Hand-over note, standby battery

The customer builds small uninterruptible power supplies, alarm panels and emergency lights. They want a 12 V sealed lead-acid battery for bays that already exist, 500,000 a year.

**Duty**
- It stands on charge at 13.5 to 13.8 V for at least three years, with no topping up.
- Rated discharge is 0.5 A for 20 hours, 10 Ah, down to 10.5 V.
- A power cut draws about 20 A for up to five minutes, with peaks of 70 A for 5 s. The host has the fuse and the cut-off.

**Fit**
- The bay takes a case 151 x 65 mm and 94 mm high, each within 1.5 mm, and 101 mm at most over the terminals.
- The leads end in receptacles for 6.35 x 0.8 mm tabs to IEC 61210. Both terminals sit at one short end, about 49 mm apart, positive on the left seen from that end. The receptacles push on along the case, coming from the opposite end. The tabs must stand the standard's 96 N push.
- Mass is 2.7 kg at most, because people swap it one-handed in high cabinets.

**Surroundings**
- It works at 0 to 50 °C and is stored at -20 to 60 °C, in a bay open to room air.
- Nothing may spill if the unit is knocked over. The case plastic must meet UL94 V-0.
- If a charger fails, gas must get out before 50 kPa. Below 15 kPa the cells stay shut.

**Money and maker**
- Factory cost should be 9 euros or less.
- The maker moulds plastics and casts lead for small batteries. Its moulds open in a straight line, without side slides, and the line has no lead welders.

The designer's answer:

**What the brief turns into**

Twelve volts needs six 2 V cells in series. Each cell must deliver 10 Ah, so the acid, the paste and the space for them come first. The hard load cases are:
- 70 A for 5 s through every conductor;
- 96 N along a tab;
- gas pressure together with the squeeze of the plate stacks on the case walls.

**1. Two rows of three cells**

Six cells in one line would each be 23.5 x 60 mm, which is as much floor area as the 29.5 x 48 mm cells of two rows. But the line ends with its poles at opposite ends of the case, and the leads want both at one end. Two rows take the current down one side and back up the other, with no return conductor.

**2. Acid held in glass mat**

Free acid spills. Gel would still need a separator between the plates. A glass mat separates the plates, holds the acid and acts as a spring. Each cell gets 72 ml of acid in 76 ml of pores. The 5% left open lets oxygen cross to the negative plates and turn back to water, so nobody tops it up.

**3. Three thick positive plates, four negative**

The plates are stacked across the 29.5 mm side of the cell. Stacked along the 48 mm side at the same 3.75 mm pitch, about five more would fit, and the cost aim rules out 30 more castings a block.
- Plates are 44.5 x 74 mm, the positive 2.5 mm thick and the negative 1.6 mm.
- A cell holds 91 g of positive and 76 g of negative paste. At 4.46 and 3.87 g/Ah, 10 Ah uses about half of each.
- Paste and acid weigh about 1.6 kg in all, which leaves 1.1 kg for the rest. The grids are therefore open lattices, with frame and uprights 1.2 mm wide and rungs of 1 mm.
- The grids are lead with 0.08% calcium and 1.2% tin, which gasses little on standby.

**4. The stack is its own spring**

In a cell, 13.9 mm of plates and 18.6 mm of free mat go into 29.3 mm at the plates' top and 28.0 mm at their foot. The mats are squeezed by 17% and 24%. The difference comes from the 0.5° draft of the cell walls.

**5. Links over the partitions**

Links through the partitions need side holes, which the moulds cannot make, and 2.5 million lead welds a year, for which there are no welders. Instead each link is an arch over the partition, cast in one piece with the bars of both cells.
- The crown is about 7.3 x 2.4 mm, or 17 mm². At 70 A it warms by about 12 K in 5 s, if no heat escapes.
- Epoxy buries each arch and laps 2 mm down the partition, so that acid cannot creep from cell to cell.

**6. A case closed with the same epoxy**

The container has 2.5 mm outer walls. Gas at 39 kPa and mats at an estimated 25 kPa press on a panel 48 mm wide: 0.49 x 0.064 x 48² / 2.5² = 12 MPa, and ABS yields at about 40 MPa. The mats' lasting share is 4.5 MPa, so creep at 50 °C, and the swelling it adds, have to be tested. The cover's grooves receive every wall with 0.25 mm a side for epoxy. The links need epoxy anyway, so one pour seals both.

**7. Tabs that lie over the case**

An upright blade with 8 mm of usable length, starting at the 94 mm case top, ends at 102 mm, which is too high. The tab is therefore bent to a Z, and its blade points back over the cover. It rises by 8°, which gives the receptacle more room toward its wire end. The highest point is at 99.5 mm.

The push along the blade bends the upright at the level of the epoxy in the well, 4.06 mm from the line of force. With an upright 9 mm wide and 0.8 mm thick, 96 N gives 96 x 4.06 / 0.96 = 406 MPa. Hard C260 brass yields at 460 MPa. At the blade's own 6.35 mm width the stress would be 575 MPa, and at 8 mm a level push at the blade's root would still give 96 x 4.1 / 0.853 = 461 MPa, so the upright is wider than both. It leaves 1.5 mm of epoxy on each side in the well.

**8. A rubber cap as the valve**

A spring valve needs several pieces per cell. One EPDM cap, stretched by 6% over a filling neck, does the job alone. Gas reaches the skirt through two ports and lifts it at about 29 kPa. The top plate sits 0.2 mm above the caps and keeps them on. The gas leaves through a notch in the plate's edge.

**Making the pieces at 500,000 a year**
- Container, cover and top plate: injection moulded in ABS V-0. All wells, grooves and ports open along the pull.
- Grids: cast in panels, with 5° of draft from the middle plane.
- Straps, links and posts: lead with 2% tin, cast on the lugs of a whole battery in one dip. They have 3° of draft, and the posts 1°.
- Separators: glass mat from the roll, folded round each positive plate. End mats are cut flat.
- Tabs: progressive die, then tinned. Both bends cross the grain of the hard strip.
- Valve caps: compression moulded, parted at the skirt's end, away from the sealing bore.
- Bought: 5 x 2 mm O-rings, epoxy, acid, and oxide for the pastes.

**Putting it together**
1. Paste and cure the grids. Fold the separators round the positive plates.
2. Stack the plates with an end mat on each side. Clamp six groups at their cells' size and pitch.
3. Cast on all straps, links and posts in one dip.
4. Press the groups into the container until the negative plates' feet stand on the floor. Test for shorts.
5. Pour epoxy into the upturned cover, close it and cure it upside down.
6. Fit the O-rings, solder the tabs and pour red and black epoxy round them.
7. Leak-test the cells, fill them through the necks and give the first charge.
8. Push on the caps. Slide the top plate in under the blades and weld it ultrasonically at 14 bosses, all more than 10 mm behind the blades.

**Check against the brief**
- Case 151 x 65 x 94 mm: met. At 39 kPa the long walls swell by an estimated 0.3 mm each, inside the 1.5 mm allowed; what creep adds has to be tested.
- 101 mm over the terminals: met, 99.5 mm.
- Terminals: met, 48.6 mm apart at one end, positive left, with blades 6.35 x 0.8 mm that point to the opposite end.
- 2.7 kg: met, 2.45 kg.
- 10 Ah: missed, by the estimate. It uses 84% of the acid. If the voltage gives out at an acid density of 1.08 to 1.10 g/cm³, the block gives an estimated 9.7 to 9.2 Ah. The case has no room for more acid at this paste weight. At worst 10 Ah needs 72 x 10 / 9.2 = 78 ml a cell, more than the pores hold, so before release the buyer must be asked whether a rating of 9 Ah will do. The estimate clears that by only 2%, so the 20-hour discharge must confirm it too. If the buyer keeps to 10 Ah, a stack with less paste and room for 78 ml of acid has to be worked out, which the model doesn't have.
- 20 A and 70 A: to be tested, for the voltage under load and the heating of the grids. By calculation the tabs, posts and links bear them: at 20 A each gives off only about 0.1 W, which the lead carries away. The blade is thinnest at its detent hole, 3.7 mm², and warms by about 34 K in 5 s at 70 A.
- 96 N on a tab: to be tested. The calculation leaves 12% to yield for a push along the blade and 11% for a level push at its root (96 x 4.1 / 0.96 = 410 MPa); a taller upright would leave less. A level push on the blade's nose, 5.35 mm above the epoxy, would give 96 x 5.35 / 0.96 = 535 MPa, which is over yield. The blade must therefore be laid level, which brings this to 410 MPa too, and the receptacle's room over the cover worked out again; the model still has the 8°. The test must include this push.
- Gas, 15 to 50 kPa: to be tested. The estimate is 19 to 38 kPa with sizes 0.2 mm off. It leaves out the slackening of the rubber: the loss of a fifth takes the lowest to 15 kPa, so aged caps must be tested, and neck and bore may need closer tolerances.
- No spill, three years' life, 0 to 50 °C: to be tested.
- Storage at -20 to 60 °C: to be tested, and at the cold end only when charged. Spent acid would freeze.
- V-0: to be tested. An ABS grade holds this rating only from a stated thickness, and the thinnest walls are about 1 mm. The grade bought must be rated at that, or the walls made thicker.
- Straight-pull moulds, no lead welders: met.
- 9 euros: not costed, which must be done before release. The single dip, the one-piece valves, the low plate count and the shared epoxy serve it.

One warning for purchasing: the parts list enters the lead castings as zinc and the glass mat as felt. Neither suits a working cell, so orders must name the lead alloys and the glass mat given above.

design.py (build123d, millimetres) builds the pieces and their assembly, and ends with product, the parts list, where each made piece names the folder of its shop programs. Its other words: bodies: what moves as one, the first standing still; joins: how the copies of a body hold; order: each copy with the way it comes from, and how far; show: about six seconds of the product at work; in_place: wound, tied or threaded where it sits; limbs: a latch, tab or flap that bends as part of its piece; yearly: how many are made in a year; spec: the ratings, loads, sizes and flows of such a product; tools: tool points with their payload.

FILE: design.py
"""12 V 10 Ah valve-regulated lead-acid (AGM) battery: six cells in two rows, both tabs at the -y end."""
from math import radians, tan

from build123d import *


# Case: the standard 7 to 10 Ah block of a UPS battery bay
LENGTH, WIDTH, HEIGHT = 151, 65, 94
SEAM_Z, SEAM_GAP = 80, 0.4
CASE_R, EDGE_R, BREAK = 2.5, 0.8, 0.4
COVER_DRAFT, DRAFT = 2, 1
CASE_DRAFT = 0.5
WALL, FLOOR, PARTITION, RIM_Z = 2.5, 2, 1, 87.5  # the partitions thicken to 2.5 at the floor
SPRUE_D, SPRUE_TAPER, DIMPLE_D, DIMPLE_DEPTH = 4.5, 2, 12, 0.5
SKIRT, RIB, RIB_Z, GLUE, LEAD_IN, CORE_SLOT = 1.2, 1.2, 83.5, 0.25, 0.5, 1.1  # glue grooves of the cover
PITCH_X = (WIDTH - 2 * WALL + PARTITION) / 2
PITCH_Y = (LENGTH - 2 * WALL + PARTITION) / 3
CELL_W, CELL_L = PITCH_X - PARTITION, PITCH_Y - PARTITION

# Cover and top plate
COVER_R, LEDGE, DECK_Z = 1.5, 3, 89
DECK = DECK_Z - RIM_Z
BLOCK_L = 21  # the full-width end that carries the terminals
TERMINAL_X, WELL_Y, WELL_W, WELL_L = 24.3, -65.6, 12, 13.6
MARK_X, MARK_Y, MARK_D, MARK_DEPTH, SIGN_L, SIGN_W = 9, -65, 8, 0.5, 4.5, 1
TOP_W, TOP_L, TOP_Y, TOP_R, SIDE_PLAY, END_PLAY = 56, 125.5, 8, 1.5, 0.2, 0.5
VENT_Y, VENT_L, VENT_DEPTH = 0, 3.5, 1.2
TOP_T, PIN_D, PIN_L, PIN_PLAY, BOSS_D = 1.8, 2.4, 2.5, 0.25, 6
RIDGE_D, RIDGE_H = 4.8, 0.3  # energy director round each pin
TOP_Z = HEIGHT - TOP_T
PIN_Y, PIN_PITCH_X, PIN_PITCH_Y = -37, 24, 25.5  # the welding horn stays 10 behind the live blades
PINS = [(i * PIN_PITCH_X, PIN_Y + j * PIN_PITCH_Y) for i in (-1, 0, 1) for j in range(5 if i else 4)]
REST_L = 3  # ribs under the plate's front edge

# Relief valves: a skirt of Shore A 50, stretched by 6%, lifts at 29 kPa (19 to 38 at 0.2 off in size)
NECK_D, NECK_BORE, NECK_Z, PORT_W, PORT_H = 9, 6.2, 91, 1.5, 2
SUMP_D, SUMP_Z, SUMP_WALL, VALVE_Y = 14, 85.4, 1.6, 4
CAP_BORE, CAP_WALL, CAP_SKIRT, CAP_LIFT = 8.4, 1, 5, 20
VALVES = [(x * PITCH_X / 2, VALVE_Y + y * PITCH_Y) for x in (-1, 1) for y in (-1, 0, 1)]

# Plates and mats. A cell holds 91 g of positive and 76 g of negative paste, and 72 ml of acid at 1.35 g/cm3 in 76 ml of pores.
# 10 Ah use half of each paste and leave the acid at 1.07. The mats share the squeeze: 17% at the top, 24% at the floor
PLATE_W, PLATE_H, PLATE_Z = 44.5, 74, 4
POSITIVE_T, NEGATIVE_T, OVERPASTE = 2.5, 1.6, 0.1
FRAME, WIRE, UPRIGHTS, RUNGS, GRID_DRAFT = 1.2, 1, 3, 9, 5
UPRIGHT_PITCH = PLATE_W / (UPRIGHTS + 1)
LUG_W, LUG_Y, LUG_TOP, FOOT_W = 5, 17.5, 84.2, 4
MAT_T, MAT_FITTED, MAT_W, MAT_TOP = 2.1, 1.7, 48, 80.5
END_MAT_T, END_MAT_W, END_MAT_BITE = 3, 47, 0.35
FOLD_R = (POSITIVE_T + MAT_FITTED - MAT_T) / 2
FOLD_Z = FLOOR + MAT_T + FOLD_R
STEP = (POSITIVE_T + NEGATIVE_T) / 2 + MAT_FITTED
POSITIVES, NEGATIVES = [k * STEP for k in (-2, 0, 2)], [k * STEP for k in (-3, -1, 1, 3)]
END_MAT_X = NEGATIVES[-1] + NEGATIVE_T / 2 - END_MAT_BITE

# Straps, links and posts are cast on the lugs. A link arches over its partition, in a pocket of epoxy
STRAP_Z, STRAP_T, STRAP_W, STRAP_L, STRAP_R, STRAP_DRAFT = 82.5, 2.5, 8, 25.4, 0.6, 3
ARCH_GAP, ARCH_LEG, ARCH_Z, ARCH_T = 2.6, 3, 88.1, 2.4
POCKET_W, POCKET_L, BRIM_Z = 9.4, 10.6, 85.5
POST_D, POST_Z, TIP_D, TIP_H = 5, 91.8, 3, 1.4
POST_Y = -PITCH_Y - LUG_Y
RING_CORD, SEAT_D, SEAT_Z, POST_HOLE, GUIDE_D = 2, 8.2, 86.5, 5.6, 10.6
RING_TOP = SEAT_Z + 2.3  # the squeezed ring's height; from here to the tab the post is bedded in epoxy

# Tabs: quick-connect blade 250 (F2) of IEC 61210
TAB_W, TAB_T, TAB_R, TAB_CORNER, NOSE_R = 6.35, 0.8, 0.8, 1, 1.5
TAB_RISE, BLADE_L, BLADE_ANGLE = 5.8, 9, 8
BEVEL_L, BEVEL_ANGLE = 1.3, 10
DETENT_W, DETENT_L, DETENT_AT = 1.7, 2.6, 4.2
STEM_W, STEM_H = 9, 3.7  # foot and upright are wider than the blade, up to a shoulder
STEM_STEP = (STEM_W - TAB_W) / 2
TAB_FOOT, EYE_D = 5.7, 3.2
KNEE = Vector(TAB_FOOT, TAB_T / 2 + TAB_RISE)
TIP = KNEE + Vector(BLADE_L, 0).rotate(Axis.Z, BLADE_ANGLE)
CRADLE_X, CRADLE_Y, CRADLE_PLAY = 3.2, 3.8, 0.15
POTTING_Z, MOUND, MOUND_SLOPE = 93.9, 1.4, 35  # the epoxy climbs the upright; its curve is drawn as a slope

# The cells in the order of the current, from the red tab to the black one; in a cell the positive lugs lie at -y
CELLS = [Location((side * PITCH_X / 2, -side * k * PITCH_Y, 0), 90 + side * 90) for side in (-1, 1) for k in (-1, 0, 1)]
LINKS = [cell * Pos(0, PITCH_Y / 2) for cell in CELLS[:-1]]
LINKS[2] = Location((0, PITCH_Y + LUG_Y, 0), -90)  # the far link, from row to row
POSTS = [(side * TERMINAL_X, POST_Y) for side in (-1, 1)]
UPWARD, STANDING = (Align.CENTER, Align.MIN), (Align.CENTER, Align.CENTER, Align.MIN)
ON_EDGE = Plane.YZ.location  # stands a flat piece up in the stack


def level(z):
    return Plane.XY.offset(z)


def lean(height, angle):
    return height * tan(radians(angle))


def top_edges(part):
    return part.edges().group_by(Axis.Z)[-1]


def last_edges(part, index):
    """The lowest (0) or highest (-1) edges of the last feature."""
    return part.edges(Select.LAST).group_by(Axis.Z)[index]


def walls(part):
    return part.faces() - part.faces().filter_by(Plane.XY)


def rounded_block(width, y0, y1, z0, z1):
    """A step of the cover's outside: drafted, with round corners and a round top edge."""
    with BuildPart() as block:
        with BuildSketch(level(z0)), Locations((0, (y0 + y1) / 2)):
            RectangleRounded(width, y1 - y0, COVER_R)
        extrude(amount=z1 - z0, taper=COVER_DRAFT)
        fillet(top_edges(block), EDGE_R)
    return block.part


def make_container():
    shoulder = SEAM_Z - SEAM_GAP
    with BuildPart() as cell:
        with BuildSketch(level(RIM_Z)):
            Rectangle(CELL_W, CELL_L)
        extrude(amount=FLOOR - RIM_Z)
        draft(walls(cell), level(RIM_Z), -CASE_DRAFT)
        fillet(cell.edges() - top_edges(cell), EDGE_R)
    with BuildPart() as box:
        with BuildSketch(level(shoulder)):
            RectangleRounded(WIDTH, LENGTH, CASE_R)
        extrude(amount=-shoulder, taper=CASE_DRAFT)
        fillet(box.edges().group_by(Axis.Z)[0], EDGE_R)
        chamfer(top_edges(box), BREAK)
        with BuildSketch(level(shoulder)):  # tongue
            RectangleRounded(WIDTH - 2 * (SKIRT + GLUE), LENGTH - 2 * (SKIRT + GLUE), CASE_R - SKIRT)
        extrude(amount=RIM_Z - shoulder, taper=CASE_DRAFT)
        with Locations(CELLS):
            add(cell.part, mode=Mode.SUBTRACT)
        with BuildSketch():  # a dimple, in which the sprue is clipped
            Circle(DIMPLE_D / 2)
        extrude(amount=DIMPLE_DEPTH, taper=45, mode=Mode.SUBTRACT)
        Cone(SPRUE_D / 2 - lean(DIMPLE_DEPTH, SPRUE_TAPER), SPRUE_D / 2, DIMPLE_DEPTH, align=STANDING)  # its stub at the longest
    return box.part


def well():
    """The room of a terminal well and its O-ring seat. Two stepped ribs cradle the tab while it is soldered."""
    rear = WELL_Y - POST_Y + WELL_L / 2
    with BuildPart() as room:
        with BuildSketch(level(HEIGHT)), Locations((0, WELL_Y - POST_Y)):
            RectangleRounded(WELL_W, WELL_L, EDGE_R)
        extrude(amount=DECK_Z - HEIGHT, taper=DRAFT)
        fillet(last_edges(room, 0), BREAK)
        for y, top in ((CRADLE_Y, POST_Z), (TAB_FOOT + TAB_T / 2 + CRADLE_PLAY, POST_Z + TIP_H)):
            with BuildSketch(level(DECK_Z)), Locations((-CRADLE_X, y), (CRADLE_X, y)):
                Rectangle(RIB, rear + BREAK - y, align=UPWARD)
            extrude(amount=top - DECK_Z, taper=DRAFT, mode=Mode.SUBTRACT)
        with Locations(level(SEAT_Z)):
            Cylinder(SEAT_D / 2, DECK_Z - SEAT_Z, align=STANDING)
        with Locations(level(DECK_Z - BREAK)):
            Cone(SEAT_D / 2, SEAT_D / 2 + lean(BREAK, 30), BREAK, align=STANDING)
    return room.part


def pocket():
    """The room under the cover that holds the epoxy round a link"""
    with BuildPart() as room:
        with BuildSketch(level(RIB_Z)):
            RectangleRounded(POCKET_W, POCKET_L, EDGE_R)
        extrude(amount=TOP_Z - RIB - RIB_Z, taper=DRAFT)
        fillet(top_edges(room), BREAK)
    return room.part


def collars():
    """A collar for each cell, with a lead-in; its wall goes round the links' pockets, above the straps"""
    with BuildPart() as rings:
        with BuildSketch(level(RIM_Z)), Locations(CELLS):
            RectangleRounded(CELL_W - 2 * GLUE, CELL_L - 2 * GLUE, EDGE_R)
        extrude(amount=RIB_Z - RIM_Z, taper=DRAFT)
        chamfer(last_edges(rings, 0), LEAD_IN)
        with BuildSketch(level(RIB_Z)) as inside, Locations(CELLS):
            RectangleRounded(CELL_W - 2 * (GLUE + RIB), CELL_L - 2 * (GLUE + RIB), EDGE_R)
        extrude(amount=BRIM_Z - RIB_Z, taper=DRAFT, mode=Mode.SUBTRACT)
        with BuildSketch(level(RIB_Z)):
            add(inside.sketch_local)
            with Locations(LINKS):
                RectangleRounded(POCKET_W + 2 * RIB, POCKET_L + 2 * RIB, EDGE_R, mode=Mode.SUBTRACT)
        extrude(amount=RIM_Z - RIB_Z, taper=DRAFT, mode=Mode.SUBTRACT)
    return rings.part


def make_cover():
    front, recess = -LENGTH / 2, TOP_Y - TOP_L / 2 - END_PLAY
    with BuildPart() as cover:
        add(rounded_block(WIDTH, front, -front, SEAM_Z, DECK_Z))
        add(rounded_block(WIDTH, front, front + BLOCK_L, SEAM_Z, HEIGHT))
        add(rounded_block(WIDTH - 2 * LEDGE, front + BLOCK_L / 2, -front - LEDGE, DECK_Z, HEIGHT))
        with BuildSketch(level(HEIGHT)), Locations((0, TOP_Y)):  # recess of the top plate
            RectangleRounded(TOP_W + 2 * SIDE_PLAY, TOP_L + 2 * END_PLAY, TOP_R)
        extrude(amount=DECK_Z - HEIGHT, taper=DRAFT, mode=Mode.SUBTRACT)
        fillet(last_edges(cover, 0), BREAK)
        with BuildSketch(level(DECK_Z)), Locations(LINKS):  # hoods over the links
            RectangleRounded(POCKET_W + 2 * RIB, POCKET_L + 2 * RIB, COVER_R)
        extrude(amount=TOP_Z - DECK_Z, taper=DRAFT)
        with BuildSketch(level(DECK_Z)), Locations((0, recess - BREAK)), GridLocations(PIN_PITCH_X, 0, 3, 1):  # rests
            Rectangle(RIB, REST_L, align=UPWARD)
        extrude(amount=TOP_Z - DECK_Z, taper=DRAFT)
        with BuildSketch(level(HEIGHT)):  # polarity marks, standing in sunk discs
            with Locations((-MARK_X, MARK_Y), (MARK_X, MARK_Y)):
                Circle(MARK_D / 2)
                Rectangle(SIGN_L, SIGN_W, mode=Mode.SUBTRACT)
            with Locations((-MARK_X, MARK_Y)):
                Rectangle(SIGN_W, SIGN_L, mode=Mode.SUBTRACT)
        extrude(amount=-MARK_DEPTH, mode=Mode.SUBTRACT)

        # Underside: a collar enters each cell, so that every wall stands in a glue groove
        with BuildSketch(level(SEAM_Z)):
            RectangleRounded(WIDTH - 2 * SKIRT, LENGTH - 2 * SKIRT, CASE_R - SKIRT)
        extrude(amount=RIM_Z - SEAM_Z, taper=CASE_DRAFT, mode=Mode.SUBTRACT)
        chamfer(last_edges(cover, 0), BREAK)
        add(collars())
        with Locations(LINKS):
            add(pocket(), mode=Mode.SUBTRACT)

        # The terminal end is cored out from below to even walls
        collar, depth = GLUE + RIB + lean(RIM_Z - RIB_Z, DRAFT), HEIGHT - MARK_DEPTH - DECK - RIM_Z
        x0, x1 = PARTITION / 2 + collar, TERMINAL_X - WELL_W / 2 - DECK
        y0, y1 = front + WALL + collar, recess - DECK
        with BuildSketch(level(RIM_Z)), GridLocations(x0 + x1, 0, 2, 1), Locations((0, (y0 + y1) / 2)):  # between the wells
            RectangleRounded(x1 - x0, y1 - y0, EDGE_R)
        extrude(amount=depth, taper=DRAFT, mode=Mode.SUBTRACT)
        fillet(last_edges(cover, -1), BREAK)
        with BuildSketch(level(RIM_Z)):
            with Locations((0, front + WALL)):  # over the front wall and the middle partition, where epoxy fills it
                Rectangle(2 * x1, CORE_SLOT, align=(Align.CENTER, Align.MAX))
                Rectangle(CORE_SLOT, y1 - front - WALL, align=UPWARD)
            with Locations((0, (WELL_Y + WELL_L / 2 + recess) / 2)), GridLocations(2 * TERMINAL_X - collar, 0, 2, 1):  # behind the wells
                Rectangle(WELL_W - 2 * collar, CORE_SLOT)
        extrude(amount=depth, taper=CASE_DRAFT, mode=Mode.SUBTRACT)

        # Terminal wells, over guides for the posts
        with BuildSketch(level(RIM_Z)), Locations(POSTS):
            Circle(GUIDE_D / 2)
        extrude(amount=BRIM_Z - RIM_Z, taper=DRAFT)
        with Locations(POSTS):
            add(well(), mode=Mode.SUBTRACT)
        with Locations(level(BRIM_Z)), Locations(POSTS):
            Cylinder(POST_HOLE / 2, SEAT_Z - BRIM_Z, align=STANDING, mode=Mode.SUBTRACT)
            Cone(POST_HOLE / 2 + LEAD_IN, POST_HOLE / 2, LEAD_IN, align=STANDING, mode=Mode.SUBTRACT)

        # Filling necks in sumps; two ports in each lead the gas to the cap's skirt
        with BuildSketch(level(RIM_Z)), Locations(VALVES):
            Circle(SUMP_D / 2 + SUMP_WALL)
        extrude(amount=SUMP_Z - SUMP_WALL - RIM_Z, taper=DRAFT)
        with BuildSketch(level(DECK_Z)), Locations(VALVES):
            Circle(SUMP_D / 2)
        extrude(amount=SUMP_Z - DECK_Z, taper=DRAFT, mode=Mode.SUBTRACT)
        fillet(last_edges(cover, 0), BREAK)
        with BuildSketch(level(SUMP_Z)), Locations(VALVES):
            Circle(NECK_D / 2)
        extrude(amount=NECK_Z - SUMP_Z, taper=CASE_DRAFT)
        fillet(last_edges(cover, 0), BREAK)
        with BuildSketch(level(NECK_Z)), Locations(VALVES):
            Circle(NECK_BORE / 2)
        extrude(amount=SUMP_Z - SUMP_WALL - NECK_Z, taper=DRAFT, mode=Mode.SUBTRACT)
        with BuildSketch(level(NECK_Z)), Locations(VALVES):
            Rectangle(NECK_D + CAP_WALL, PORT_W)
        extrude(amount=-PORT_H, taper=DRAFT, mode=Mode.SUBTRACT)

        # Weld bosses for the top plate
        with BuildSketch(level(DECK_Z)), Locations(PINS):
            Circle(BOSS_D / 2)
        extrude(amount=TOP_Z - DECK_Z, taper=DRAFT)
        fillet(last_edges(cover, 0), BREAK)
        with BuildSketch(level(TOP_Z)), Locations(PINS):
            Circle(PIN_D / 2 + PIN_PLAY)
        extrude(amount=DECK_Z - TOP_Z, taper=DRAFT, mode=Mode.SUBTRACT)
        fillet(last_edges(cover, -1), BREAK)
    return cover.part


def make_top_plate():
    """Drawn as moulded, standing on its ridges; the weld melts them and sinks it flush with the cover"""
    with BuildPart() as ridge:
        with BuildSketch(Plane.XZ), Locations((RIDGE_D / 2, 0)):
            Polygon((-RIDGE_H, 0), (0, -RIDGE_H), (RIDGE_H, 0), align=None)
        revolve()
    with BuildPart() as plate:
        with BuildSketch():
            with Locations((0, TOP_Y)):
                RectangleRounded(TOP_W, TOP_L, TOP_R)
            with Locations((TOP_W / 2, VENT_Y)):  # the gas outlet
                RectangleRounded(2 * VENT_DEPTH, VENT_L, EDGE_R, mode=Mode.SUBTRACT)
        extrude(amount=TOP_T, taper=DRAFT)
        with BuildSketch(), Locations(PINS):  # locating pins
            Circle(PIN_D / 2)
        extrude(amount=-PIN_L, taper=DRAFT)
        tips, roots = last_edges(plate, 0), last_edges(plate, -1)
        fillet(tips + roots, BREAK)
        with Locations(PINS):
            add(ridge.part)
    return plate.part


def make_valve_cap():
    """Drawn as moulded, tighter than its neck; the top plate keeps it on"""
    with BuildPart() as cap:
        with BuildSketch(level(-CAP_SKIRT)):
            Circle(CAP_BORE / 2 + CAP_WALL)
        extrude(amount=CAP_SKIRT + CAP_WALL)
        fillet(top_edges(cap), CAP_WALL / 2)
        with BuildSketch():
            Circle(CAP_BORE / 2)
        extrude(amount=-CAP_SKIRT, mode=Mode.SUBTRACT)
        chamfer(last_edges(cap, 0), BREAK)
    return cap.part


def window(thickness):
    """The inside of a grid's frame; it widens toward both faces, which keys the paste."""
    with BuildPart() as room:
        with BuildSketch(), Locations((0, PLATE_H / 2)):
            Rectangle(PLATE_W - 2 * FRAME, PLATE_H - 2 * FRAME)
        extrude(amount=thickness / 2)
        draft(walls(room), Plane.XY, -GRID_DRAFT)
        mirror(about=Plane.XY)
    return room.part


def blank(outline, thickness):
    """A piece of a grid, with draft from its middle plane."""
    with BuildPart() as slab:
        extrude(outline, thickness / 2 - OVERPASTE)
        draft(walls(slab), Plane.XY, GRID_DRAFT)
        mirror(about=Plane.XY)
    return slab.part


def lug(thickness, side):
    with BuildSketch() as outline, Locations((side * LUG_Y, PLATE_H - FRAME / 2)):
        Rectangle(LUG_W, LUG_TOP - PLATE_Z - PLATE_H + FRAME / 2, align=UPWARD)
    return blank(outline.sketch, thickness)


def grid(thickness, side):
    with BuildSketch() as outline:
        Rectangle(PLATE_W, PLATE_H, align=UPWARD)
        if side > 0:  # the negative plates stand on the floor by two feet, and carry the group
            with Locations((0, FLOOR - PLATE_Z)), GridLocations(2 * UPRIGHT_PITCH, 0, 2, 1):
                Rectangle(FOOT_W, PLATE_Z - FLOOR, align=UPWARD)
    with BuildPart() as casting:
        add([blank(outline.sketch, thickness), lug(thickness, side)])
        add(window(thickness), mode=Mode.SUBTRACT)
        with BuildSketch(Plane.XZ.offset(-FRAME / 2)), GridLocations(UPRIGHT_PITCH, 0, UPRIGHTS, 1):
            Trapezoid(FRAME, thickness / 4, 75, align=UPWARD)
            mirror(about=Plane.XZ)
        extrude(amount=FRAME - PLATE_H)
        with BuildSketch(Plane.YZ), Locations((PLATE_H / 2, 0)), GridLocations(PLATE_H / (RUNGS + 1), 0, RUNGS, 1):
            RegularPolygon(WIRE / 2, 6)
        extrude(amount=(PLATE_W - FRAME) / 2, both=True)
    return casting.part


def paste(thickness, side):
    with BuildPart() as mass:
        add(window(thickness))
        add(grid(thickness, side), mode=Mode.SUBTRACT)
    return mass.part


def make_positive_grid():
    return grid(POSITIVE_T, -1)


def make_negative_grid():
    return grid(NEGATIVE_T, 1)


def make_positive_paste():
    return paste(POSITIVE_T, -1)


def make_negative_paste():
    return paste(NEGATIVE_T, 1)


def make_separator():
    """Drawn at its free size, folded round a positive plate. It is cut wider than the cell: its edges curl round the plates."""
    with BuildPart() as mat:
        with BuildSketch(Plane.XZ):
            for radius, mode in ((FOLD_R + MAT_T, Mode.ADD), (FOLD_R, Mode.SUBTRACT)):
                Circle(radius, mode=mode)
                Rectangle(2 * radius, MAT_TOP - FOLD_Z, align=UPWARD, mode=mode)
        extrude(amount=MAT_W / 2, both=True)
    return mat.part


def make_end_mat():
    """Drawn at its free thickness; it takes up the draft of the cell's wall, and the straps keep it down."""
    with BuildPart() as mat:
        with BuildSketch():
            RectangleRounded(END_MAT_W, STRAP_Z - FLOOR, END_MAT_T, align=UPWARD)
        extrude(amount=END_MAT_T)
    return mat.part


def post():
    shoulder, ring = POST_Z - STRAP_Z, SEAT_Z - STRAP_Z
    with BuildPart() as rod:
        Cone(POST_D / 2 + lean(ring, DRAFT), POST_D / 2 - lean(shoulder - ring, DRAFT), shoulder, align=STANDING)
        chamfer(top_edges(rod), BREAK)
        with Locations(level(shoulder)):  # the tip takes the tab's eyelet
            Cone(TIP_D / 2, TIP_D / 2 - lean(TIP_H, STRAP_DRAFT), TIP_H, align=STANDING)
        fillet(top_edges(rod), STRAP_R)
    return rod.part


def archway():
    """The room under a link, through which the partition passes along x."""
    with BuildPart() as room:
        with BuildSketch(Plane.YZ) as section:
            Trapezoid(ARCH_GAP, ARCH_Z - STRAP_Z, 90 - STRAP_DRAFT, align=UPWARD)
            fillet(section.vertices().group_by(Axis.Y)[-1], BREAK)
        extrude(amount=STRAP_W / 2, both=True)
    return room.part


def link_rows(k):
    """The rows of lugs that link k joins, as (cell, side) seen from the link. side: -1 positive, 1 negative."""
    return [(LINKS[k].inverse() * CELLS[k], 1), (LINKS[k].inverse() * CELLS[k + 1], -1)]


def post_rows(side):
    return [(Pos(side * TERMINAL_X, POST_Y).inverse() * CELLS[0 if side < 0 else -1], side)]


def lugs(rows):
    return [cell * Pos(x, 0, PLATE_Z - STRAP_Z) * ON_EDGE * lug(POSITIVE_T if side < 0 else NEGATIVE_T, side)
            for cell, side in rows for x in (POSITIVES if side < 0 else NEGATIVES)]

def straps(rows, tie=0):
    """A bar cast round each row of lugs; a tie of that length joins two of them."""
    with BuildPart() as bars:
        with BuildSketch() as plan:
            with Locations([cell * Pos(0, side * LUG_Y) for cell, side in rows]):
                Rectangle(STRAP_L, STRAP_W)
            if tie:
                Rectangle(STRAP_W, tie)
            fillet(plan.vertices(), STRAP_R)
        extrude(amount=STRAP_T)
        draft(walls(bars), Plane.XY, STRAP_DRAFT)
    return bars.part


def link(k, tie):
    with BuildPart() as casting:
        with BuildSketch():
            Rectangle(STRAP_W, ARCH_GAP + 2 * ARCH_LEG)
        extrude(amount=ARCH_Z + ARCH_T - STRAP_Z, taper=STRAP_DRAFT)
        fillet(top_edges(casting), STRAP_R)
        add(straps(link_rows(k), tie))
        add([archway(), *lugs(link_rows(k))], mode=Mode.SUBTRACT)
    return casting.part

def post_strap(side):
    with BuildPart() as casting:
        add([straps(post_rows(side)), post()])
        add(lugs(post_rows(side)), mode=Mode.SUBTRACT)
    return casting.part


def make_link_strap():
    return link(0, PITCH_Y - 2 * LUG_Y)


def make_far_strap():
    return link(2, PITCH_X)


def make_positive_post():
    return post_strap(-1)


def make_negative_post():
    return post_strap(1)


def make_link_seal():
    with BuildPart() as epoxy:
        add(pocket())
        split(bisect_by=level(BRIM_Z))
        with Locations(level(STRAP_Z)):
            add(make_link_strap(), mode=Mode.SUBTRACT)
        with Locations(LINKS[0].inverse()):
            add(make_container(), mode=Mode.SUBTRACT)
    return epoxy.part


def make_tab():
    """The origin lies under the eyelet."""
    with BuildPart() as tab:
        with BuildSketch(Plane.YZ):
            with BuildLine():
                FilletPolyline((-STEM_W / 2, TAB_T / 2), (TAB_FOOT, TAB_T / 2), KNEE, TIP, radius=TAB_R + TAB_T / 2)
            trace(line_width=TAB_T)
        extrude(amount=STEM_W / 2, both=True)
        with BuildSketch(Plane.XZ):  # narrowed to the blade above the shoulder
            Polygon((STEM_W / 2, STEM_H), (STEM_W / 2, 2 * TAB_RISE), (TAB_W / 2, 2 * TAB_RISE), (TAB_W / 2, STEM_H + STEM_STEP), align=None)
            mirror(about=Plane.YZ)
        extrude(amount=TAB_FOOT + BLADE_L, both=True, mode=Mode.SUBTRACT)
        ends = tab.edges().filter_by(lambda edge: abs(edge.length - TAB_T) < 1e-3).group_by(Axis.Y)
        chamfer(ends[0], TAB_CORNER)
        fillet(ends[-1], NOSE_R)
        Hole(EYE_D / 2)
        with Locations(Location((0, TIP.X, TIP.Y), (BLADE_ANGLE, 0, 0))), Locations((0, -DETENT_AT)):
            Box(DETENT_W, DETENT_L, 2 * TAB_T, mode=Mode.SUBTRACT)
        with BuildSketch(Plane.YZ), Locations(Location(TIP, BLADE_ANGLE)):  # the lead-in, on both faces
            for side in (-1, 1):
                with Locations(Location((-BEVEL_L, side * TAB_T / 2), -side * BEVEL_ANGLE)), Locations((0, side * TAB_T / 2)):
                    Rectangle(4 * BEVEL_L, TAB_T)
        extrude(amount=TAB_W, both=True, mode=Mode.SUBTRACT)
    return tab.part


def make_potting():
    with BuildPart() as epoxy:
        add(well())
        split(bisect_by=level(RING_TOP))
        split(bisect_by=level(POTTING_Z), keep=Keep.BOTTOM)
        with BuildSketch(level(POTTING_Z)), Locations((0, TAB_FOOT)):
            RectangleRounded(STEM_W + 2 * MOUND, TAB_T + 2 * MOUND, MOUND)
        extrude(amount=MOUND, taper=MOUND_SLOPE)
        with Locations(level(STRAP_Z)):
            add(post(), mode=Mode.SUBTRACT)
        with Locations(level(POST_Z)):
            add(make_tab(), mode=Mode.SUBTRACT)
            Cylinder(EYE_D / 2, TAB_T, align=STANDING, mode=Mode.SUBTRACT)  # solder fills the eyelet
    return epoxy.part


def make_o_ring():
    with BuildPart() as ring:
        Torus((POST_D + RING_CORD) / 2, RING_CORD / 2)
    return ring.part


if __name__ == "__main__":
    positive_grid, negative_grid = make_positive_grid(), make_negative_grid()
    positive_paste, negative_paste = make_positive_paste(), make_negative_paste()
    separator, end_mat, seal, cap = make_separator(), make_end_mat(), make_link_seal(), make_valve_cap()
    strap, tab, potting, ring = make_link_strap(), make_tab(), make_potting(), make_o_ring()
    positives = [cell * Pos(x, 0, PLATE_Z) * ON_EDGE for cell in CELLS for x in POSITIVES]
    negatives = [cell * Pos(x, 0, PLATE_Z) * ON_EDGE for cell in CELLS for x in NEGATIVES]
    assembly = Compound(children=[
        Location() * make_container(),  # Container-1
        Location() * make_cover(),  # Cover-1
        Pos(0, 0, TOP_Z + RIDGE_H) * make_top_plate(),  # Top plate-1
        *[place * positive_grid for place in positives],  # Positive grid
        *[place * positive_paste for place in positives],  # Positive paste
        *[place * negative_grid for place in negatives],  # Negative grid
        *[place * negative_paste for place in negatives],  # Negative paste
        *[cell * Pos(x, 0, FOLD_Z) * separator for cell in CELLS for x in POSITIVES],  # Separator
        *[cell * Rot(0, 0, turn) * Pos(END_MAT_X, 0, FLOOR) * ON_EDGE * end_mat for cell in CELLS for turn in (0, 180)],  # End mat
        Pos(*POSTS[0], STRAP_Z) * make_positive_post(),  # Positive post-1
        *[LINKS[k] * Pos(0, 0, STRAP_Z) * strap for k in (0, 1, 3, 4)],  # Link strap
        LINKS[2] * Pos(0, 0, STRAP_Z) * make_far_strap(),  # Far strap-1
        Pos(*POSTS[1], STRAP_Z) * make_negative_post(),  # Negative post-1
        *[place * seal for place in LINKS],  # Link seal
        *[Pos(*at, SEAT_Z + RING_CORD / 2) * ring for at in POSTS],  # O-ring
        *[Pos(*at, POST_Z) * tab for at in POSTS],  # Tab
        Pos(POSTS[0]) * potting,  # Red potting-1
        Pos(POSTS[1]) * potting,  # Black potting-1
        *[Pos(*at, NECK_Z) * cap for at in VALVES],  # Valve cap
    ])


def copies(name, count, cell=0):
    return [f"{name}-{cell * count + k + 1}" for k in range(count)]


STRAPS = ["Positive post-1", "Link strap-1", "Link strap-2", "Far strap-1", "Link strap-3", "Link strap-4", "Negative post-1"]
POTTINGS = ["Red potting-1", "Black potting-1"]
VENTS = [f"vent {k + 1}" for k in range(6)]
UP, DOWN = [0, 0, 1], [0, 0, -1]
LEAD = {"material": "zinc", "finish": "zinc"}
MAT = {"material": "felt", "finish": "white felt"}
CASE = {"material": "ABS V0", "finish": "#2e2e2e plastic"}

product = {
    "name": "12 V 10 Ah sealed lead-acid battery",
    "yearly": 500000,
    "pieces": {
        "Container": {"folder": "container", **CASE},
        "Cover": {"folder": "cover", **CASE},
        "Top plate": {"folder": "top_plate", **CASE},
        **{name: {"folder": name.lower().replace(" ", "_"), **LEAD}
           for name in ("Positive grid", "Negative grid", "Positive post", "Link strap", "Far strap", "Negative post")},
        "Separator": {"folder": "separator", **MAT},
        "End mat": {"folder": "end_mat", **MAT},
        # Hard-rolled strip, yield 460 MPa. At the epoxy's level, plugging (80 N) gives 340 MPa, the overload test (96 N) 410.
        # From post to receptacle it has 0.2 milliohm: 0.1 W at 20 A
        "Tab": {"folder": "tab", "material": "brass C260", "finish": "tin"},
        "Valve cap": {"folder": "valve_cap", "material": "rubber EPDM", "finish": "black rubber"},
        "O-ring": {"bought": "ORING 5x2", "material": "rubber EPDM"},
        # The maker mixes the pastes from bought oxide, and forms them in the case; their finishes are only their own colours.
        # The acid lies in the pores of paste and mats and has no shape: a seventh of a cell's dose is listed with each plate
        "Positive paste": {"bought": "positive battery paste of lead oxide, 30.5 g, with 14 g of the filling acid (sulphuric, 1.35 g/cm3)",
                           "material": "lead dioxide", "finish": "#3b2a22 paint", "grams": 44.5},
        "Negative paste": {"bought": "negative battery paste of lead oxide and expander, 19 g, with 14 g of the filling acid (sulphuric, 1.35 g/cm3)",
                           "material": "sponge lead", "finish": "#77797c paint", "grams": 33},
        "Link seal": {"bought": "two-part epoxy resin, acid-proof", "material": "resin", "finish": "#c8a050 plastic", "grams": 0.3},
        "Red potting": {"bought": "two-part epoxy resin, red", "material": "resin", "finish": "#b01820 plastic", "grams": 0.8},
        "Black potting": {"bought": "two-part epoxy resin, black", "material": "resin", "finish": "#1c1c1c plastic", "grams": 0.8},
    },
    "bodies": {"battery": ["Container-1"]},
    "joins": [
        *[[STRAPS[k], grid_copy, "overmould"] for k in range(6) for grid_copy in copies("Positive grid", 3, k)],  # cast on the lugs
        *[[STRAPS[k + 1], grid_copy, "overmould"] for k in range(6) for grid_copy in copies("Negative grid", 4, k)],
        *[[f"{pole} paste-{k + 1}", f"{pole} grid-{k + 1}", "glue"]
          for pole, count in (("Positive", 18), ("Negative", 24)) for k in range(count)],
        ["Cover-1", "Container-1", "glue"],  # epoxy fills the grooves
        *[[epoxy, wetted, "glue"] for epoxy, strap_copy in zip(copies("Link seal", 5), STRAPS[1:])
          for wetted in ("Cover-1", "Container-1", strap_copy)],
        *[[epoxy, wetted, "glue"] for epoxy, tab_copy, post_copy in zip(POTTINGS, copies("Tab", 2), (STRAPS[0], STRAPS[-1]))
          for wetted in ("Cover-1", tab_copy, post_copy)],
        ["Tab-1", STRAPS[0], "solder"], ["Tab-2", STRAPS[-1], "solder"],
        *[[cap_copy, "Cover-1", "press"] for cap_copy in copies("Valve cap", 6)],  # stretched over the necks
        ["Top plate-1", "Cover-1", "weld"],  # ultrasonic, at the ridges
    ],
    "limbs": [{"name": vent, "of": cap_copy, "box": [[CAP_BORE / 4, -NECK_D, -CAP_SKIRT - 1], [NECK_D, NECK_D, 0]],
               "at": [x + (CAP_BORE + CAP_WALL) / 2, y, NECK_Z], "axis": [0, -1, 0], "range": [0, CAP_LIFT]}
              for vent, cap_copy, (x, y) in zip(VENTS, copies("Valve cap", 6), VALVES)],
    "show": [{"move": {vent: lift for vent in VENTS}, "seconds": 1.5} for lift in (CAP_LIFT, 0, CAP_LIFT, 0)],
    "spec": {
        # Watts are the output at the 20-hour rate, amps those of a power cut. The host has the fuse and the cut-off
        "size": [WIDTH, LENGTH, 99.5], "grams": 2450, "volts": 12, "watts": 6, "celsius": [-20, 60],
        "mates": [["Tab-1", "quick-connect tab 6.35 x 0.8"]],
        "swap": {"pull": UP, "grip": "Cover-1", "tools": False},  # once its receptacles are off and the host's clamp is open
        "amps": {conductor: 20 for conductor in copies("Tab", 2) + [STRAPS[0], STRAPS[1], STRAPS[3]]},
        # The walls bear the gas (0.39 bar) and the squeezed mats (0.25); the tab, the overload test of its standard
        "loads": [{"in": "Container-1", "bar": 0.64}, {"on": "Tab-1", "newtons": 96, "way": [0, -1, 0]}],
        "flows": [{"of": "oxygen and hydrogen with sulphuric acid mist", "bar": 0.39, "in": [x, y, STRAP_Z],
                   "out": [(TOP_W - VENT_DEPTH) / 2, VENT_Y, HEIGHT - TOP_T / 2], "open": {vent: CAP_LIFT}, "shut": {vent: 0}}
                  for vent, (x, y) in zip(VENTS, VALVES)],
    },
    "order": [
        {"put": ["Container-1"]},
        {"group": "cells", "steps": [
            {"put": copies("Positive grid", 18) + copies("Negative grid", 24)},
            {"put": copies("Positive paste", 18) + copies("Negative paste", 24), "in_place": "poured"},  # done before stacking
            {"put": copies("Separator", 18), "from": DOWN, "travel": 85},  # folded round the plates as they are stacked
            {"put": copies("End mat", 12), "from": DOWN, "travel": 85},
            {"put": STRAPS, "from": UP, "travel": 15}]},  # cast on in one dip, while a clamp squeezes the six groups to their cells' size
        {"put": ["@cells"], "from": UP, "travel": 95},  # pressed from the clamp into the cells, until the feet stand on the floor
        {"put": ["Cover-1"], "from": UP, "travel": 15},
        {"put": copies("Link seal", 5), "in_place": "poured"},  # metered into the upturned cover before it closes
        {"put": copies("O-ring", 2), "from": UP, "travel": 10},
        {"put": copies("Tab", 2), "from": UP, "travel": 10},
        {"put": POTTINGS, "in_place": "poured"},
        # Each cell now takes its 72 ml of acid through its neck, and the first charge; these are no steps here
        {"put": copies("Valve cap", 6), "from": UP, "travel": 10},
        {"put": ["Top plate-1"], "path": [[0, 0, 2.5], [0, 4, 0], [0, 0, 15]]},  # in under the blades
    ],
}
